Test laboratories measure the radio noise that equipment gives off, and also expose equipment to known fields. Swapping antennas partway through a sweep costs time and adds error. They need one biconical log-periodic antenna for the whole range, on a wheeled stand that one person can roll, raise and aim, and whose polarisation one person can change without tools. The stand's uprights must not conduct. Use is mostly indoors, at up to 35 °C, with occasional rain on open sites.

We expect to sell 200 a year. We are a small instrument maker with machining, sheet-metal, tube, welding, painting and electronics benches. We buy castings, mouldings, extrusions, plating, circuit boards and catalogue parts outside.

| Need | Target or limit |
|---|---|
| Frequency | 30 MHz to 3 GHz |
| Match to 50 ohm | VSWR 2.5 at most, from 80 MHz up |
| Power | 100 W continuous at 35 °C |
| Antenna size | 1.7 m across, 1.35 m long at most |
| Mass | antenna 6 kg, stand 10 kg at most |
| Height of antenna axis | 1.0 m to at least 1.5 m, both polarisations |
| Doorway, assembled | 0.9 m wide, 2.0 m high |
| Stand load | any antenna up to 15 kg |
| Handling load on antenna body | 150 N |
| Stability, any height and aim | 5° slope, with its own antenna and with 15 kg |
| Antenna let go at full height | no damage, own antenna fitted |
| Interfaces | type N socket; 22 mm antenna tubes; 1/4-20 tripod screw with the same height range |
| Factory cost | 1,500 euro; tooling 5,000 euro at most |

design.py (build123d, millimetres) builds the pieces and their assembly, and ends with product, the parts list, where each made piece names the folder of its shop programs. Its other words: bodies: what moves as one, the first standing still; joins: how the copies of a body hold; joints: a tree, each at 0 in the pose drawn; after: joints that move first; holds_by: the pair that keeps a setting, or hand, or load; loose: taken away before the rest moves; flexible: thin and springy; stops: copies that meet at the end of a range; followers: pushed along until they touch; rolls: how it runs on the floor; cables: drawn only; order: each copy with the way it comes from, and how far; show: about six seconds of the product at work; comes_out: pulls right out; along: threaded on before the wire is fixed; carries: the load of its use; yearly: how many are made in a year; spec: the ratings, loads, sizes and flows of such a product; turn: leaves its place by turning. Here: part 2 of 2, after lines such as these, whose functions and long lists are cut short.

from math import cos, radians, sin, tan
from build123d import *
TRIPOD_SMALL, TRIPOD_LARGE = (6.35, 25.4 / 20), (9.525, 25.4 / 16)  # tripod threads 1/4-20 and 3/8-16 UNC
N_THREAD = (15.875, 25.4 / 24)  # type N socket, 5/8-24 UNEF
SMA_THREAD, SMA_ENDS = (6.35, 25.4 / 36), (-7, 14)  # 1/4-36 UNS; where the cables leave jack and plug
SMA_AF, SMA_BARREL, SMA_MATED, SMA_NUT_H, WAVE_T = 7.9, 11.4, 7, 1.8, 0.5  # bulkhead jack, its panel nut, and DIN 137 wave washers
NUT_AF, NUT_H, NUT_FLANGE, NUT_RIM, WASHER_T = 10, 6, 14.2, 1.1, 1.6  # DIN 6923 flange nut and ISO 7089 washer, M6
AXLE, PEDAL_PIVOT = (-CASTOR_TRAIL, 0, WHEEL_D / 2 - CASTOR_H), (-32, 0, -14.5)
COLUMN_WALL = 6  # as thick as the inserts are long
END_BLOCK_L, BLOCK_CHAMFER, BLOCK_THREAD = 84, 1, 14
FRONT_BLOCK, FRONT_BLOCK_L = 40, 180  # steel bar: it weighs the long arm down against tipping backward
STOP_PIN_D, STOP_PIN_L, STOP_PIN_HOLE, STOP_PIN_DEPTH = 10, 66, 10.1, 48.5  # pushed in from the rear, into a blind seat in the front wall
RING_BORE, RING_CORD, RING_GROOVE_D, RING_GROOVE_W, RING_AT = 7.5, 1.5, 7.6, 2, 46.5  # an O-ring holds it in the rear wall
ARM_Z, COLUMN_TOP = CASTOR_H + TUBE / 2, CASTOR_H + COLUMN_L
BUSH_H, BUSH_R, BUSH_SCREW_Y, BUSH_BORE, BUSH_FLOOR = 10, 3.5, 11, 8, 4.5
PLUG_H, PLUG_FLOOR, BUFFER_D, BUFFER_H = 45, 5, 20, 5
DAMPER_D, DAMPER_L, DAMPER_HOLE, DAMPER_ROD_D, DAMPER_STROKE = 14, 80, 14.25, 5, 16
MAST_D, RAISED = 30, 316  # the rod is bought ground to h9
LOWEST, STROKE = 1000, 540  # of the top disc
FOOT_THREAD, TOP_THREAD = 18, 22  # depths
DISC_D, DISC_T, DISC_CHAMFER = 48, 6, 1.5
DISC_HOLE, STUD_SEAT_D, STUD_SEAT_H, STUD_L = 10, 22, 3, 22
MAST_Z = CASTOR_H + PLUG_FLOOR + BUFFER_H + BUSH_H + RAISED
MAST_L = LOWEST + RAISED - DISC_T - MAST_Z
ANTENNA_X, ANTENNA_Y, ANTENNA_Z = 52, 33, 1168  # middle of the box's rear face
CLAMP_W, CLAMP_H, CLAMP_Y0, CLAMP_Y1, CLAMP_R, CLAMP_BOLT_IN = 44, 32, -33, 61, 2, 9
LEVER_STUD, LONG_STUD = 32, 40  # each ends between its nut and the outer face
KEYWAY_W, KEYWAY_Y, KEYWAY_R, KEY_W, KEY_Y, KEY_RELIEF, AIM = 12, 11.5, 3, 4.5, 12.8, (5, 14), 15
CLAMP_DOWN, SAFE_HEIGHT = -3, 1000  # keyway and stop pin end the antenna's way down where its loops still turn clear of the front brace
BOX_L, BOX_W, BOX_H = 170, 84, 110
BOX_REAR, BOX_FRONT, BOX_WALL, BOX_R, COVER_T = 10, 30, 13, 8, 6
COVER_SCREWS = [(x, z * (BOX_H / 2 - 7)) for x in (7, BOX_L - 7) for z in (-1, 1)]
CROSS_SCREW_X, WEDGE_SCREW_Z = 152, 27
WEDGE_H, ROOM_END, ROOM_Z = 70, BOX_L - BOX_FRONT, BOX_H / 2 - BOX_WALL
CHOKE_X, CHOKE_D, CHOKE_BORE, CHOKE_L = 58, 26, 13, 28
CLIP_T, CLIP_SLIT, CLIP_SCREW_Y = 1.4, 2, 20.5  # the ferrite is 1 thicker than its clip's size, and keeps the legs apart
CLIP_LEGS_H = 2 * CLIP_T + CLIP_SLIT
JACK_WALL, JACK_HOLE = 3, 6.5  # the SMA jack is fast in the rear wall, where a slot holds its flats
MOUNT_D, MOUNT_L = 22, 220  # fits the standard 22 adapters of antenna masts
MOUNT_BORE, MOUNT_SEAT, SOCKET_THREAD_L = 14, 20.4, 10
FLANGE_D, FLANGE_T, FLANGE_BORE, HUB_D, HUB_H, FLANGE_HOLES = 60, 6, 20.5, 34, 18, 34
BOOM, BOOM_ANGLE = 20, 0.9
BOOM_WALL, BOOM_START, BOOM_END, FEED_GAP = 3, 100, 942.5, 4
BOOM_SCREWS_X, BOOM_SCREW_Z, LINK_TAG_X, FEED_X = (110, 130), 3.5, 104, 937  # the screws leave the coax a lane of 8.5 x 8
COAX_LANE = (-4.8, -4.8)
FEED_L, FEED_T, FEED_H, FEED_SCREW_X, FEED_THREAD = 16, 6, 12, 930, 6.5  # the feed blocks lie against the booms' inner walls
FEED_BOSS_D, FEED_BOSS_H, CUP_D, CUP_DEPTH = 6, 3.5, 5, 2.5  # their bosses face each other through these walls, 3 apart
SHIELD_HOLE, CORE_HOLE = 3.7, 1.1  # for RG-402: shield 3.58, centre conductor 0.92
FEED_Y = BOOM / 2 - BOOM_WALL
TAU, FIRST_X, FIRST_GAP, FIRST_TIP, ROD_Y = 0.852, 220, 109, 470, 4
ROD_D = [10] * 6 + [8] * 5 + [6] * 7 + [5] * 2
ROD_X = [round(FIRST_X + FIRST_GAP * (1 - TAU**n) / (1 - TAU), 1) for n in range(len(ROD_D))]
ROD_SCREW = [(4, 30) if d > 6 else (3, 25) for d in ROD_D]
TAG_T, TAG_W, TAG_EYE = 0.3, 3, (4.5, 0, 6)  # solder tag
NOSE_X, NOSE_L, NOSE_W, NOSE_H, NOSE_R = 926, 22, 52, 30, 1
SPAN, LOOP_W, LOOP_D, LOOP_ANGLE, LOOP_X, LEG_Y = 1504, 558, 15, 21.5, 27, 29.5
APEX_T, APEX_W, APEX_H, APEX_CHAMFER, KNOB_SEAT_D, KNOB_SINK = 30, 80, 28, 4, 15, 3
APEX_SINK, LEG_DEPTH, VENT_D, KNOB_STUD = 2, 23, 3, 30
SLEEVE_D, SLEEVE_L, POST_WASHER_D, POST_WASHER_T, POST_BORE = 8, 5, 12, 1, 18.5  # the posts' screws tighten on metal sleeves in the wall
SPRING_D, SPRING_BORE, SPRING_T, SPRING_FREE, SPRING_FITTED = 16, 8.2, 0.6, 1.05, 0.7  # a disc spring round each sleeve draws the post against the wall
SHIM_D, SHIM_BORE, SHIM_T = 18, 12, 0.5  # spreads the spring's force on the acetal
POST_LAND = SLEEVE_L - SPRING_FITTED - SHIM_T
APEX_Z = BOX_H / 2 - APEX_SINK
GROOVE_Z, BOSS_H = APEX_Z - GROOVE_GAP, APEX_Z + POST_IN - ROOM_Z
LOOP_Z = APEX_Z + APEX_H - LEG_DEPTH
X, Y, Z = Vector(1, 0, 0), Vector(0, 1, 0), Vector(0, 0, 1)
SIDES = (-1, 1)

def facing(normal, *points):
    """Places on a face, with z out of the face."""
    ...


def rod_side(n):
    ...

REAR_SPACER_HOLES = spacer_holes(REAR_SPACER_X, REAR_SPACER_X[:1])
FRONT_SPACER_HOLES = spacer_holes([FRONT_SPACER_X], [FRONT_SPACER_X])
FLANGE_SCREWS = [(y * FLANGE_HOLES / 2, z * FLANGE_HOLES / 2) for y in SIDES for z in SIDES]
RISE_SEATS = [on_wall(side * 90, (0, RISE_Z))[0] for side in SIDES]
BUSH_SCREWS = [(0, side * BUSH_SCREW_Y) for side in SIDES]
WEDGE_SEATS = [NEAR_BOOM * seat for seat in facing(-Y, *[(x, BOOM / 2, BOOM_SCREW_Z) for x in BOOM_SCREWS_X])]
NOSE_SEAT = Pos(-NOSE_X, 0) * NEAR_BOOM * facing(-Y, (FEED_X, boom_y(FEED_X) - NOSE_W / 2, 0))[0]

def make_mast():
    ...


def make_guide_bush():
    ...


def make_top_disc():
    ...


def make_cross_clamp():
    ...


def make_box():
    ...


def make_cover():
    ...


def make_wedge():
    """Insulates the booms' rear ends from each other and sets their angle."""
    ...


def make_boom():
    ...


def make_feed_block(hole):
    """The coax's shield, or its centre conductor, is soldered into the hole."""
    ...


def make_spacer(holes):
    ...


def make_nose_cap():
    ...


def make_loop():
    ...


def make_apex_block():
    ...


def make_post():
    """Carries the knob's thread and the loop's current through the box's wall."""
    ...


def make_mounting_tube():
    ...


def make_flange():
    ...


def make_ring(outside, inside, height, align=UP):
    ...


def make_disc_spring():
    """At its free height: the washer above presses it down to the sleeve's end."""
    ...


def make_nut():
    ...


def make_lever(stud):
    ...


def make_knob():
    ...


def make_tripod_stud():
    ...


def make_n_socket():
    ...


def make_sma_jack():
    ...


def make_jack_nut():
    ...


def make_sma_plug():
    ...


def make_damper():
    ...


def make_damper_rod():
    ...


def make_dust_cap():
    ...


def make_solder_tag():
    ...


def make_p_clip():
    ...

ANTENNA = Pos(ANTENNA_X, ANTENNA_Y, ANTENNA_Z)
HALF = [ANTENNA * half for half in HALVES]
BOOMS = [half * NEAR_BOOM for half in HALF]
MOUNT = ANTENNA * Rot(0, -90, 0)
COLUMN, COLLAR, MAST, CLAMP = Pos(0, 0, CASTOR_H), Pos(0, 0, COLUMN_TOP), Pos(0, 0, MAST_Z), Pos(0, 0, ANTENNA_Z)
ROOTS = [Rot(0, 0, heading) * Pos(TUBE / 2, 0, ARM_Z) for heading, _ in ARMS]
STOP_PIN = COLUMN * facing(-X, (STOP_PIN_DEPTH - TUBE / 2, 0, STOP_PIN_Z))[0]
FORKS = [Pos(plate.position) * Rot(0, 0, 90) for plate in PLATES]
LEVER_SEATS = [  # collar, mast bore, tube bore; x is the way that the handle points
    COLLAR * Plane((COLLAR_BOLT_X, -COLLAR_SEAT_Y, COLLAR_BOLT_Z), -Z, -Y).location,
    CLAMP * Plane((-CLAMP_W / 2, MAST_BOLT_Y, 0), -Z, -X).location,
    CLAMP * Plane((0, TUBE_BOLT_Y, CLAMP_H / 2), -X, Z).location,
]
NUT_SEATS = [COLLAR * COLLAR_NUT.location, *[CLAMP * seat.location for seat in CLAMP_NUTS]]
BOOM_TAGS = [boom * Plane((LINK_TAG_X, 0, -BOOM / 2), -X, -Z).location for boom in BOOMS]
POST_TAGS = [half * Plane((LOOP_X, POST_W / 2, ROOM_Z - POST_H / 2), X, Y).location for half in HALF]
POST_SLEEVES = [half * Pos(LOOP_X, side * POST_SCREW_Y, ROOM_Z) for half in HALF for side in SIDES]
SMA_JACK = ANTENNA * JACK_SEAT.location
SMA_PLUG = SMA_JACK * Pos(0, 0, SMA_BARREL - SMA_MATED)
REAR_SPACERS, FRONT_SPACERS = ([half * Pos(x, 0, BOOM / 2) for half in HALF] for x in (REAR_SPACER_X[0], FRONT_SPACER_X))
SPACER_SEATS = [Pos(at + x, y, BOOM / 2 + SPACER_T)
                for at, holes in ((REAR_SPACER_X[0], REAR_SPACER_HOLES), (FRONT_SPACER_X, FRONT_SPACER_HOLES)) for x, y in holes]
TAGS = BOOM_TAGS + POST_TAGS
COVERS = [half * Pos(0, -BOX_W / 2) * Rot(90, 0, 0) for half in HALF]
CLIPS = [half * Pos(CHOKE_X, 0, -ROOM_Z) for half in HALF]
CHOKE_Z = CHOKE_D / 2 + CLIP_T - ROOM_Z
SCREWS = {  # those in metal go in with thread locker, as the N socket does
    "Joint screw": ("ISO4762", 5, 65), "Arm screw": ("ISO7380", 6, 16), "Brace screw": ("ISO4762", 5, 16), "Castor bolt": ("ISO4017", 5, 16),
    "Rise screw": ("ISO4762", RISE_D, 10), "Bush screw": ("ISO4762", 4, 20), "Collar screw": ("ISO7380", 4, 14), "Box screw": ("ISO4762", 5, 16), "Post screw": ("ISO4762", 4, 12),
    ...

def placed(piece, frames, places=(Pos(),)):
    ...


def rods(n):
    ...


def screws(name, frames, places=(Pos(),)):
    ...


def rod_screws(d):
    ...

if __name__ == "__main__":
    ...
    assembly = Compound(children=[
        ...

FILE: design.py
        *screws("Rise screw", [COLUMN], [seat * Pos(0, 0, 1) for seat in RISE_SEATS]),  # Rise screw
        MAST * make_mast(),  # Mast-1
        MAST * make_damper(),  # Damper-1
        MAST * make_damper_rod(),  # Damper rod-1
        MAST * make_guide_bush(),  # Guide bush-1
        *screws("Bush screw", [MAST], facing(-Z, *[(x, y, -BUSH_FLOOR) for x, y in BUSH_SCREWS])),  # Bush screw
        MAST * Pos(0, 0, MAST_L) * make_top_disc(),  # Top disc-1

        MAST * Pos(0, 0, MAST_L + DISC_T - STUD_SEAT_H) * make_tripod_stud(),  # Tripod stud-1
        CLAMP * make_cross_clamp(),  # Cross clamp-1
        *placed(make_ring(12, 6.4, WASHER_T), LEVER_SEATS),  # Washer
        *placed(make_lever(LEVER_STUD), LEVER_SEATS[::2], [Pos(0, 0, WASHER_T)]),  # Lever
        LEVER_SEATS[1] * Pos(0, 0, WASHER_T) * make_lever(LONG_STUD),  # Long lever-1
        *placed(make_nut(), NUT_SEATS),  # Nut
        ANTENNA * make_box(),  # Box-1
        *placed(make_cover(), COVERS),  # Cover
        *screws("Cover screw", COVERS, [Pos(x, y, COVER_T) for x, y in COVER_SCREWS]),  # Cover screw
        *screws("Cross screw", COVERS, [Pos(CROSS_SCREW_X, 0, COVER_T)]),  # Cross screw
        MOUNT * make_mounting_tube(),  # Mounting tube-1
        MOUNT * make_flange(),  # Flange-1
        *screws("Box screw", [MOUNT * Pos(x, y, FLANGE_T) for x, y in FLANGE_SCREWS] + [clip * Pos(0, CLIP_SCREW_Y, CLIP_LEGS_H + 1) for clip in CLIPS]),  # Box screw
        MOUNT * Pos(0, 0, MOUNT_L) * make_n_socket(),  # N socket-1
        MOUNT * Pos(0, 0, MOUNT_L + 3) * make_dust_cap(),  # Dust cap-1
        *placed(make_p_clip(), CLIPS),  # P-clip
        *placed(make_ring(10, 5.3, 1), CLIPS, [Pos(0, CLIP_SCREW_Y, CLIP_LEGS_H)]),  # Clip washer
        *placed(make_ring(CHOKE_D, CHOKE_BORE, CHOKE_L), HALF, facing(X, (CHOKE_X - CHOKE_L / 2, 0, CHOKE_Z))),  # Ferrite
        SMA_JACK * make_sma_jack(),  # SMA jack-1
        SMA_JACK * Pos(0, 0, JACK_WALL) * make_ring(12, 6.4, WAVE_T),  # Jack washer-1
        SMA_JACK * Pos(0, 0, JACK_WALL + WAVE_T) * make_jack_nut(),  # Jack nut-1
        SMA_PLUG * make_sma_plug(),  # SMA plug-1
        ANTENNA * make_wedge(),  # Wedge-1
        *screws("Long screw", HALF, facing(X, (BOX_L, 0, WEDGE_SCREW_Z))),  # Long screw
        *placed(make_boom(), BOOMS),  # Boom
        *screws("Boom screw", HALF, [seat * Pos(0, 0, BOOM) for seat in WEDGE_SEATS]),  # Boom screw

        BOOMS[0] * make_feed_block(SHIELD_HOLE),  # Shield block-1
        BOOMS[1] * make_feed_block(CORE_HOLE),  # Core block-1
        *screws("Feed screw", BOOMS, [Pos(FEED_SCREW_X, ROD_Y, BOOM / 2)]),  # Feed screw
        *rods(0),  # Rod 01
        *rods(1),  # Rod 02
        *rods(2),  # Rod 03
        *rods(3),  # Rod 04
        *rods(4),  # Rod 05
        *rods(5),  # Rod 06
        *rods(6),  # Rod 07
        *rods(7),  # Rod 08
        *rods(8),  # Rod 09
        *rods(9),  # Rod 10
        *rods(10),  # Rod 11
        *rods(11),  # Rod 12
        *rods(12),  # Rod 13
        *rods(13),  # Rod 14
        *rods(14),  # Rod 15
        *rods(15),  # Rod 16
        *rods(16),  # Rod 17
        *rods(17),  # Rod 18
        *rods(18),  # Rod 19
        *rods(19),  # Rod 20
        *rod_screws(4),  # Rod screw M4
        *rod_screws(3),  # Rod screw M3
        *placed(make_spacer(REAR_SPACER_HOLES), REAR_SPACERS),  # Rear spacer
        *placed(make_spacer(FRONT_SPACER_HOLES), FRONT_SPACERS),  # Front spacer
        *screws("Spacer screw", HALF, SPACER_SEATS),  # Spacer screw
        ANTENNA * Pos(NOSE_X, 0) * make_nose_cap(),  # Nose cap-1
        *screws("Nose screw", HALF, [Pos(NOSE_X, 0) * NOSE_SEAT]),  # Nose screw
        *placed(make_solder_tag(), TAGS),  # Solder tag
        *placed(make_ring(7, 3.2, WAVE_T), TAGS, [Pos(0, 0, TAG_T)]),  # Tag washer
        *screws("Tag screw", TAGS, [Pos(0, 0, TAG_T + WAVE_T)]),  # Tag screw
        *placed(make_post(), HALF, [Pos(LOOP_X, 0, ROOM_Z)]),  # Post
        *placed(make_ring(SLEEVE_D, 4.3, SLEEVE_L), POST_SLEEVES),  # Post sleeve

        *placed(make_ring(SHIM_D, SHIM_BORE, SHIM_T), POST_SLEEVES, [Pos(0, 0, POST_LAND)]),  # Post shim
        *placed(make_disc_spring(), POST_SLEEVES, [Pos(0, 0, POST_LAND + SHIM_T)]),  # Post spring
        *placed(make_ring(POST_WASHER_D, 4.3, POST_WASHER_T), POST_SLEEVES, [Pos(0, 0, SLEEVE_L)]),  # Post washer
        *screws("Post screw", POST_SLEEVES, [Pos(0, 0, SLEEVE_L + POST_WASHER_T)]),  # Post screw
        *placed(make_apex_block(), HALF, [Pos(LOOP_X, 0, APEX_Z)]),  # Apex block
        *placed(make_loop(), HALF, [Pos(LOOP_X, 0, LOOP_Z)]),  # Loop
        *placed(make_knob(), HALF, [Pos(LOOP_X, 0, APEX_Z + APEX_H - KNOB_SINK)]),  # Knob
    ])


# ---- Product

def copies(name, *numbers):
    return [f"{name}-{k}" for k in numbers]


def first(name, count):
    return copies(name, *range(1, count + 1))


def nth(name, k, count):
    """The k-th set of count copies."""
    return first(name, k * count)[-count:]


def made(material, finish, *names, **more):
    return {name: {"folder": name.lower().replace(" ", "_"), "material": material, "finish": finish, **more} for name in names}


def thread(d, pitch, start, end, male=True):
    return {"male": male, "d": d, "pitch": pitch, "from": [0, 0, start], "to": [0, 0, end]}


def bought(name, sold_as, material, finish, grams, *threads):
    return {name: {"bought": sold_as, "material": material, "finish": finish, "grams": grams, "threads": list(threads)}}


def put(names, way, travel):
    return {"put": names, "from": list(way), "travel": travel}


def way(place, direction):
    """A direction of a placed piece, in the product."""
    return (place * Pos(direction)).position - place.position


def hinge(name, on, place, axis, **more):
    return {"name": name, "type": "hinge", "on": on, "moves": name, "at": list(place.position), "axis": list(way(place, axis)), **more}


def lead(place, point, direction):
    return ["antenna", list((place * Pos(point)).position), list(way(place, direction))]


GLASS_FIBRE = "PBT-GF30"
ACETAL, EXTRUDED, BAR = "acetal (POM)", "aluminium 6063-T6", "aluminium 6061-T6"
BLACK, YELLOW, SATIN = "black plastic", "#d6b82a plastic", "aluminium"
CASTOR = "swivel castor with brake, 50 x 18 rubber, plate 70 x 46, 40 kg"
DAMPER = f"miniature hydraulic shock absorber with button, self-compensating, body {DAMPER_D} x {DAMPER_L}, stroke {DAMPER_STROKE}, 30 J, return 10 N"
ROD_NAMES = [f"Rod {n + 1:02d}" for n in range(len(ROD_D))]
ARM_NAMES = ["Front arm-1", "Side arm-1", "Side arm-2"]
BLOCK_NAMES = ["Front block-1", "End block-1", "End block-2"]
LEVERS, LEVER_NAMES = ["collar lever", "mast lever", "tube lever"], ["Lever-1", "Long lever-1", "Lever-2"]
LOOSE = 60  # one swing of a handle; lifted off its teeth and set back, it screws on, tighter or right out
CLAMP_UP = MAST_Z + MAST_L - ANTENNA_Z - CLAMP_H / 2
TUBE_HOME = CLAMP_W / 2 + FLANGE_T + HUB_H - ANTENNA_X
M4_RODS = sum(screw[0] == 4 for screw in ROD_SCREW)


def rod_screw_name(n, k):
    return f"Rod screw M4-{2 * n + k}" if n < M4_RODS else f"Rod screw M3-{2 * (n - M4_RODS) + k}"


def arm_steps(k):
    out = way(ROOTS[k - 1], X)
    return [
        put([f"Joint block-{k}"], out, 30), put(nth("Joint washer", k, 4), out, 10), put(nth("Joint screw", k, 4), out, 75), put([ARM_NAMES[k - 1]], out, 70),
        put([f"Brace-{k}"], out + Z, 40), put([f"Brace screw-{k}"], out, 45), put(nth("Arm screw", k, 3), -Z, 70),
        put([BLOCK_NAMES[k - 1]], out, (FRONT_BLOCK_L if k == 1 else END_BLOCK_L) + 10),
        put([f"Castor {part}-{k}" for part in ("plate", "fork", "wheel", "tyre", "pedal")], -Z, 30),
        *[{"put": nth("Castor bolt", k, 4)[start::2], "path": [[0, 0, -18], list(way(ROOTS[k - 1], 30 * side * Y))]} for start, side in enumerate(SIDES)],
    ]


def lever_steps(k):
    out = way(LEVER_SEATS[k - 1], Z)
    return [put([f"Nut-{k}"], way(NUT_SEATS[k - 1], X), 20), put([f"Washer-{k}"], out, 20), put([LEVER_NAMES[k - 1]], out, 45)]


def boom_steps(k):
    boom, steps = BOOMS[k - 1], [{"put": [f"Boom-{k}"]}]
    for start in 0, 1:
        side, stations = way(boom, rod_side(start) * Z), range(start, len(ROD_D), 2)
        steps += [put([f"{ROD_NAMES[n]}-{k}" for n in stations], side, 20), put([rod_screw_name(n, k) for n in stations], -side, 35)]
    return [{"group": f"boom {k}", "steps": steps}]


def half_steps(k):
    half = HALF[k - 1]
    out, up = way(half, -Y), way(half, Z)
    return [
        {"put": [f"Post-{k}"], "path": [list(-(BOSS_H + 2) * up), list(90 * out)]}, *[put(nth(f"Post {name}", k, 2), up, 25) for name in ("sleeve", "shim", "spring", "washer", "screw")],
        put([f"@boom {k}"], way(BOOMS[k - 1], X), 80), put(nth("Boom screw", k, 2), way(BOOMS[k - 1], -Y), 45),
        *[put([f"{name}-{n}"], way(TAGS[n - 1], Z), 10) for n in (k, k + 2) for name in ("Solder tag", "Tag washer", "Tag screw")],
    ]


def choke_group(k):
    return {"group": f"choke {k}", "steps": [{"put": [f"P-clip-{k}"]}, put([f"Ferrite-{k}"], X, 30)]}


def choke_steps(k):
    side, up = way(HALF[k - 1], -Y), way(HALF[k - 1], Z)
    return [put([f"@choke {k}"], side, 70), put([f"Clip washer-{k}"], up, 20), put([f"Box screw-{k + 4}"], up, 25)]


def closing_steps(k):
    out, up = way(HALF[k - 1], -Y), way(HALF[k - 1], Z)
    return [
        put([f"Rear spacer-{k}", f"Front spacer-{k}"], up, 20), put(nth("Spacer screw", k, 5), up, 20),
        put([f"Cover-{k}"], out, 20), put(nth("Cover screw", k, 4) + [f"Cross screw-{k}"], out, 25),
    ]


def loop_steps(k):
    up = way(HALF[k - 1], Z)
    return [{"group": f"loop {k}", "steps": [{"put": [f"Apex block-{k}"]}, put([f"Loop-{k}"], up, 30)]}, put([f"@loop {k}"], up, 20), put([f"Knob-{k}"], up, 45)]


COUNTS = {
    "Box": 1, "Cover": 2, "Cover screw": 8, "Cross screw": 2, "Mounting tube": 1, "Flange": 1, "Box screw": 6, "N socket": 1,
    "SMA jack": 1, "Jack washer": 1, "Jack nut": 1, "SMA plug": 1,
    "P-clip": 2, "Clip washer": 2, "Ferrite": 2, "Wedge": 1, "Long screw": 2, "Boom": 2, "Boom screw": 4, "Shield block": 1, "Core block": 1, "Feed screw": 2,
    **dict.fromkeys(ROD_NAMES, 2), "Rod screw M4": 2 * M4_RODS, "Rod screw M3": 2 * (len(ROD_D) - M4_RODS),
    "Rear spacer": 2, "Front spacer": 2, "Spacer screw": 10, "Nose cap": 1, "Nose screw": 2,
    "Solder tag": 4, "Tag washer": 4, "Tag screw": 4, "Post": 2, "Post sleeve": 4, "Post shim": 4, "Post spring": 4, "Post washer": 4, "Post screw": 4, "Apex block": 2, "Loop": 2, "Knob": 2,
}
CHOKE_LANES, LEAD_WAVE = (4.3, 0, -4.3), 4
COAX_TURNS, WIRE_TURNS = (46, (22, -22, -37, -52)), (18, (28, 10, -8, -90))  # the coax bends on 5 diameters or more
JACK_END, PLUG_END = ((0, 0, z) for z in SMA_ENDS)
FEED_CUP = (FEED_X, FEED_Y - FEED_T + CUP_DEPTH, 0)


def half_turn(half, start, end, ahead):
    """A half circle beyond one face of the ferrite."""
    face, chord = X * CHOKE_X + ahead * CHOKE_L / 2, end - start
    crest = face + start + chord / 2 + ahead * chord.length / 2
    return [lead(half, face + start, ahead), lead(half, crest, chord.normalized()), lead(half, face + end, -ahead)]


def choke_turns(half, reach, angles):
    """Forward so far from the ferrite's axis, fanned out at these angles round it, and three times back through its bore."""
    outside = [Vector(0, reach * sin(radians(angle)), CHOKE_Z + reach * cos(radians(angle))) for angle in angles]
    inside = [Vector(0, lane, CHOKE_Z) for lane in CHOKE_LANES]
    return [point for before, lane, after in zip(outside, inside, outside[1:]) for point in half_turn(half, before, lane, X) + half_turn(half, lane, after, -X)]


def coax(*through):
    """Hand-formable RG-402 in an FEP jacket."""
    return {"d": 4.1, "finish": "blue plastic", "through": list(through)}


def wire(*through):
    return {"d": 2, "finish": "white plastic", "through": list(through)}


product = {
    "name": "Hybrid bow-tie and log-periodic EMC antenna on a wheeled mast",
    "yearly": 200,
    "pieces": {
        **made(GLASS_FIBRE, YELLOW, "Column", "Front arm", "Side arm"),
        **made(GLASS_FIBRE, "#b4c6d0 plastic", "Mast", threads=[
            thread(*TRIPOD_LARGE, MAST_L, MAST_L - TOP_THREAD, male=False)]),
        **made("stainless steel 304", "stainless steel", "Stop pin"),
        **made("mild steel S235", "black paint", "Front block"), **made("brass C360", "tinned", "Shield block", "Core block"),
        **made(ACETAL, BLACK, "Joint block", "End block", "Brace", "Collar", "Guide bush", "Top disc", "Cross clamp"),
        **made(ACETAL, BLACK, "Box", "Cover", "Wedge", "Rear spacer", "Front spacer", "Nose cap"),
        **made(BAR, "#93a39c aluminium", "Mounting tube", "Flange"),
        **made(BAR, SATIN, "Foot plug", "Post", "Apex block", *ROD_NAMES), **made(EXTRUDED, SATIN, "Boom", "Loop"),
        **{name: {"bought": f"{standard} M{d}x{length}", "finish": "black zinc flake" if name in ("Cover screw", "Nose screw") else "stainless steel"}
           for name, (standard, d, length) in SCREWS.items()},
        "Buffer": {"bought": f"FOOT {BUFFER_D}x{BUFFER_H}"}, "O-ring": {"bought": f"ORING {RING_BORE}x{RING_CORD}"}, "Tag washer": {"bought": "DIN137 M3"},
        "Washer": {"bought": "ISO7089 M6"}, "Clip washer": {"bought": "ISO7089 M5"}, "Joint washer": {"bought": "ISO7089 M5"}, "Rise washer": {"bought": "ISO7089 M5"}, "Jack washer": {"bought": "DIN137 M6"},
        **bought("Post sleeve", f"aluminium round spacer M4 x {SLEEVE_L}, plain, outside {SLEEVE_D}", "aluminium", SATIN, 0.5),
        **bought("Post shim", f"shim ring {SHIM_BORE} x {SHIM_D} x {SHIM_T}, A2, DIN 988", "stainless steel", "stainless steel", 0.6),
        "Post spring": {"bought": f"disc spring DIN 2093 B, {SPRING_D} x {SPRING_BORE} x {SPRING_T}, stainless 1.4310, 380 N",
                        "material": "stainless spring steel 301", "finish": "stainless steel", "grams": 0.7, "flexible": True},
        **bought("Post washer", f"large washer ISO7093 M4, {POST_WASHER_D} x {POST_WASHER_T}, A2", "stainless steel", "stainless steel", 0.8),
        **bought("Insert", "knurled brass insert M5, 7 x 6, for bonding", "brass", "brass", 1, thread(5, 0.8, 0, -COLUMN_WALL, male=False)),
        **bought("Nut", "flange nut M6, smooth, class 8, zinc plated, DIN 6923", "steel, class 8", "zinc steel", 3.8, thread(6, 1, 0, NUT_H, male=False)),
        **bought("Lever", f"adjustable clamping lever M6 x {LEVER_STUD}, lever 45 mm", "zinc die casting", "black paint", 40, thread(6, 1, 0, -LEVER_STUD)),
        **bought("Long lever", f"adjustable clamping lever M6 x {LONG_STUD}, lever 45 mm", "zinc die casting", "black paint", 42, thread(6, 1, 0, -LONG_STUD)),
        **bought("Knob", "star knob 32, M6x30 stud, DIN 6336", "pa6, glass-filled, steel stud", BLACK, 18, thread(6, 1, 0, -KNOB_STUD)),
        **bought("Tripod stud", "tripod stud 1/4-20 to 3/8-16", "stainless steel", "stainless steel", 17, thread(*TRIPOD_LARGE, 0, -STUD_L)),
        **bought("N socket", "type N bulkhead socket, 50 ohm, passivated stainless body, for RG-402", "stainless steel", "stainless steel", 30, thread(*N_THREAD, 0, -SOCKET_THREAD_L)),
        **bought("SMA jack", "SMA bulkhead jack, 50 ohm, solder type, for RG-402", "brass", "brass", 3, thread(*SMA_THREAD, 0, SMA_BARREL)),
        **bought("Jack nut", "thin panel nut 1/4-36, hexagon 7.9, 1.8 thick, brass", "brass", "brass", 0.4, thread(*SMA_THREAD, 0, SMA_NUT_H, male=False)),
        **bought("SMA plug", "SMA plug, 50 ohm, solder type, for RG-402", "brass", "brass", 3, thread(*SMA_THREAD, 2, SMA_MATED, male=False)),
        **bought("Dust cap", "dust cap for type N socket", "rubber", "black rubber", 1),
        **bought("Ferrite", f"split ferrite sleeve {CHOKE_D} x {CHOKE_BORE} x {CHOKE_L}, low-loss NiZn, mix 61", "ferrite", "dark grey", 53),
        **bought("P-clip", "nylon cable clip for a 25 mm bundle, one M5 hole", "pa6", BLACK, 2.3),
        **bought("Solder tag", "solder tag M3, tail bent up 90 deg", "brass, tinned", "tinned", 0.1),
        **bought("Damper", DAMPER, "steel", "blackened steel", 60), **bought("Damper rod", DAMPER, "steel", "chrome", 10),
        **bought("Castor plate", CASTOR, "zinc steel", "zinc steel", 80), **bought("Castor fork", CASTOR, "steel", "black paint", 110),
        **bought("Castor wheel", CASTOR, "polypropylene", "#c4ccd6 plastic", 13), **bought("Castor tyre", CASTOR, "rubber", "black rubber", 22),
        **bought("Castor pedal", CASTOR, "steel", "black paint", 26),
    },
    "bodies": {
        "stand": ["Column-1"],
        "mast": ["Mast-1", "Damper-1", "Guide bush-1", *first("Bush screw", 2), "Top disc-1", "Tripod stud-1"],
        "damper": ["Damper rod-1"],
        "clamp": ["Cross clamp-1", *copies("Washer", 2, 3), *copies("Nut", 2, 3)],
        "antenna": [copy for name, count in COUNTS.items() for copy in first(name, count)],  # knobs and loops come off for packing
        "cap": ["Dust cap-1"],
        "stop pin": ["Stop pin-1", "O-ring-1"],
        **{name: [copy] for name, copy in zip(LEVERS, LEVER_NAMES)},
        **{f"swivel {k}": [f"Castor fork-{k}"] for k in (1, 2, 3)},
        **{f"wheel {k}": [f"Castor wheel-{k}", f"Castor tyre-{k}"] for k in (1, 2, 3)},
        **{f"brake {k}": [f"Castor pedal-{k}"] for k in (1, 2, 3)},
    },
    "joins": [
        ["Mounting tube-1", "Flange-1", "weld"],  # TIG
        *[[f"Loop-{k}", f"Apex block-{k}", "weld"] for k in (1, 2)],  # TIG fillets, aged with the loop; the beads aren't drawn
        *[[insert, "Column-1", "glue"] for insert in first("Insert", 3)],  # epoxy
        ["Buffer-1", "Foot plug-1", "glue"],
        *[[f"Ferrite-{k}", f"P-clip-{k}", "clamp"] for k in (1, 2)],
    ],
    "joints": [
        # The three slit jaws are drawn open by their play, which the levers take up
        # The mast comes down to the stop pin. The last of the stroke, with the pin pulled, is for smaller antennas.
        {"name": "height", "type": "slide", "on": "stand", "moves": "mast", "at": [0, 0, COLUMN_TOP], "axis": [0, 0, 1], "range": [-RAISED, STROKE - RAISED],
         "after": {"collar lever": LOOSE, "stop pin": STOP_PIN_L, "aim.slide": CLAMP_UP}, "holds_by": ["Collar-1", "Mast-1"]},
        {"name": "damper", "type": "slide", "on": "mast", "moves": "damper", "at": list(MAST.position), "axis": [0, 0, 1], "range": [0, DAMPER_STROKE]},
        {"name": "stop pin", "type": "slide", "on": "stand", "moves": "stop pin", "at": list(STOP_PIN.position), "axis": [-1, 0, 0],
         "range": [0, STOP_PIN_L], "loose": True},
        {"name": "aim", "type": "turn-slide", "on": "mast", "moves": "clamp", "at": [0, 0, ANTENNA_Z], "axis": [0, 0, 1],
         "range": {"slide": [CLAMP_DOWN, CLAMP_UP], "turn": [-AIM, AIM]}, "after": {"mast lever": LOOSE}, "holds_by": ["Cross clamp-1", "Mast-1"]},
        {"name": "polarisation", "type": "turn-slide", "on": "clamp", "moves": "antenna", "at": [0, ANTENNA_Y, ANTENNA_Z], "axis": [1, 0, 0],
         "range": [TUBE_HOME, MOUNT_L], "comes_out": True,
         "after": {"tube lever": LOOSE}, "holds_by": ["Cross clamp-1", "Mounting tube-1"]},
        {"name": "cap", "type": "slide", "on": "antenna", "moves": "cap", "at": list((MOUNT * Pos(0, 0, MOUNT_L)).position), "axis": [-1, 0, 0],
         "range": [0, 30], "loose": True},
        *[{**hinge(name, on, seat, Z, range=[0, LOOSE], pitch=1), "type": "screw"} for name, on, seat in zip(LEVERS, ("stand", "clamp", "clamp"), LEVER_SEATS)],
        *[joint for k, fork in enumerate(FORKS, 1) for joint in (
            hinge(f"swivel {k}", "stand", fork, Z), hinge(f"wheel {k}", f"swivel {k}", fork * Pos(AXLE), Y),
            hinge(f"brake {k}", f"swivel {k}", fork * Pos(PEDAL_PIVOT), -Y, range=[0, 15], holds_by=[f"Castor pedal-{k}", f"Castor fork-{k}"]))],
    ],
    "stops": [
        {"joint": "height", "at": -RAISED, "between": ["Guide bush-1", "Buffer-1"]},
        {"joint": "height", "at": STROKE - RAISED, "between": ["Guide bush-1", "Rise screw-1"]},
        *[{"joint": "aim.turn", "at": side * AIM, "between": ["Cross clamp-1", "Mast-1"]} for side in SIDES],
        {"joint": "aim.slide", "at": CLAMP_DOWN, "between": ["Cross clamp-1", "Mast-1"]},
        {"joint": "aim.slide", "at": CLAMP_UP, "between": ["Cross clamp-1", "Top disc-1"]},
        {"joint": "polarisation.slide", "at": TUBE_HOME, "between": ["Flange-1", "Cross clamp-1"]},
    ],
    "followers": [{"joint": "damper", "between": ["Damper rod-1", "Buffer-1"], "toward": -1}],  # its own spring pushes the rod out
    "rolls": {"along": [0, 1, 0], "wheels": [[f"wheel {k}", f"Castor tyre-{k}"] for k in (1, 2, 3)]},

    "cables": [
        # the socket's lead turns with the socket as that is screwed in; a shallow wave takes up its length
        coax(lead(MOUNT, (0, 0, MOUNT_L - SOCKET_THREAD_L - 6), -Z), *[lead(MOUNT, (0, (-1) ** k * LEAD_WAVE, k * MOUNT_L / 3), -Z) for k in (2, 1)], lead(SMA_JACK, JACK_END, Z)),
        # the feed lead's tail is wound once on a mandrel, and the ferrite's halves close round its turns;
        # at the nose it is bent once, on R8, toward the far boom, and its shield is soldered all round, up to the face of the shield block's boss
        coax(lead(SMA_PLUG, PLUG_END, Z), *choke_turns(HALF[0], *COAX_TURNS), *[lead(BOOMS[0], (x, *COAX_LANE), X) for x in (BOOM_START, ROD_X[-3])],
             lead(BOOMS[0], (FEED_X - 8, COAX_LANE[0], 0), X), lead(BOOMS[0], FEED_CUP, Y)),
        # its centre conductor is bare only between the two bosses, and is soldered in the core block
        {"d": 0.9, "finish": "tinned", "through": [lead(BOOMS[0], FEED_CUP, Y), lead(BOOMS[1], FEED_CUP, -Y)]},
        # a like choke from the shield to the far boom balances the first, and leads static charge to earth
        wire(lead(SMA_PLUG, PLUG_END, Z), *choke_turns(HALF[1], *WIRE_TURNS), lead(BOOM_TAGS[1], TAG_EYE, -X)),
        # the links cross over, like every next dipole: the near boom has the longest upper rod, and feeds the lower loop
        *[wire(lead(boom, TAG_EYE, X), lead(post, TAG_EYE, -X)) for boom, post in zip(BOOM_TAGS, reversed(POST_TAGS))],
    ],

    "order": [
        {"group": "foot", "steps": [{"put": ["Foot plug-1"]}, put(["Buffer-1"], Z, 50)]},
        {"group": "stop pin", "steps": [{"put": ["Stop pin-1"]}, put(["O-ring-1"], -X, 25)]},
        {"put": ["Column-1"]}, *[put([f"Insert-{k}"], way(root, X), 15) for k, root in enumerate(ROOTS, 1)], put(["@foot"], -Z, 50),
        *arm_steps(1), *arm_steps(2), *arm_steps(3), put(["@stop pin"], -X, 60),
        {"group": "mast", "steps": [
            {"put": ["Mast-1"]}, put(["Damper-1", "Damper rod-1"], -Z, 90), put(["Guide bush-1"], -Z, 35), put(first("Bush screw", 2), -Z, 35)]},
        put(["@mast"], Z, 450),
        *[put([f"{name}-{k}"], way(COLUMN * seat, Z), 20) for k, seat in enumerate(RISE_SEATS, 1) for name in ("Rise washer", "Rise screw")],
        put(["Collar-1"], Z, 560), put(nth("Collar screw", 1, 2), -X, 20), put(nth("Collar screw", 2, 2), Y, 20), *lever_steps(1),
        put(["Cross clamp-1"], Z, 180), *lever_steps(2), *lever_steps(3), put(["Top disc-1"], Z, 20), put(["Tripod stud-1"], Z, 30),
        *boom_steps(1), *boom_steps(2),
        {"group": "mount", "steps": [{"put": ["Flange-1"]}, put(["Mounting tube-1"], -X, 30), put(["N socket-1"], -X, 25)]},
        choke_group(1), choke_group(2),
        {"group": "antenna", "steps": [
            {"put": ["Box-1"]}, put(["Wedge-1"], Y, 70), put(first("Long screw", 2), X, 50), *half_steps(1), *half_steps(2),
            # the feed blocks are soldered to their lead in a jig; it is pushed back through the near boom and out at the box's open side
            put(["Shield block-1", "Core block-1"], X, 25), *[put([f"Feed screw-{k}"], way(boom, Z), 15) for k, boom in enumerate(BOOMS, 1)],
            # the jack, on the socket's lead, goes into its slot just ahead of the flange
            put(["SMA jack-1"], -X, 25), put(["@mount"], -X, 40), put(first("Box screw", 4), -X, 25), put(["Jack washer-1"], X, 15), put(["Jack nut-1"], X, 15),
            *choke_steps(2), *choke_steps(1), put(["SMA plug-1"], X, 10),
            *closing_steps(1), *closing_steps(2), put(["Nose cap-1"], X, 25), *[put([f"Nose screw-{k}"], way(boom, -Y), 15) for k, boom in enumerate(BOOMS, 1)]]},
        put(["@antenna"], X, 220), put(["Dust cap-1"], -X, 20), *loop_steps(1), *loop_steps(2),
    ],
    "show": [
        {"move": {"roll": 200}, "seconds": 1}, {"move": {f"brake {k}": 15 for k in (1, 2, 3)} | {"collar lever": LOOSE}, "seconds": 0.5},
        {"move": {"height": STROKE - RAISED}, "seconds": 1.5}, {"move": {"collar lever": 0, "tube lever": LOOSE}, "seconds": 0.5},
        {"move": {"polarisation.turn": 90}, "seconds": 2}, {"move": {"tube lever": 0}, "seconds": 0.5},
    ],
    "carries": [{"on": ["Box-1"], "newtons": 150}],  # the stand's rating, where an antenna hangs: in the cross clamp, over the long arm
    "spec": {"size": [1184, None, ANTENNA_Z + SPAN / 2], "loads": [{"on": copy, "newtons": 150, "way": [0, 0, -1]} for copy in ("Box-1", "Top disc-1")]},
}
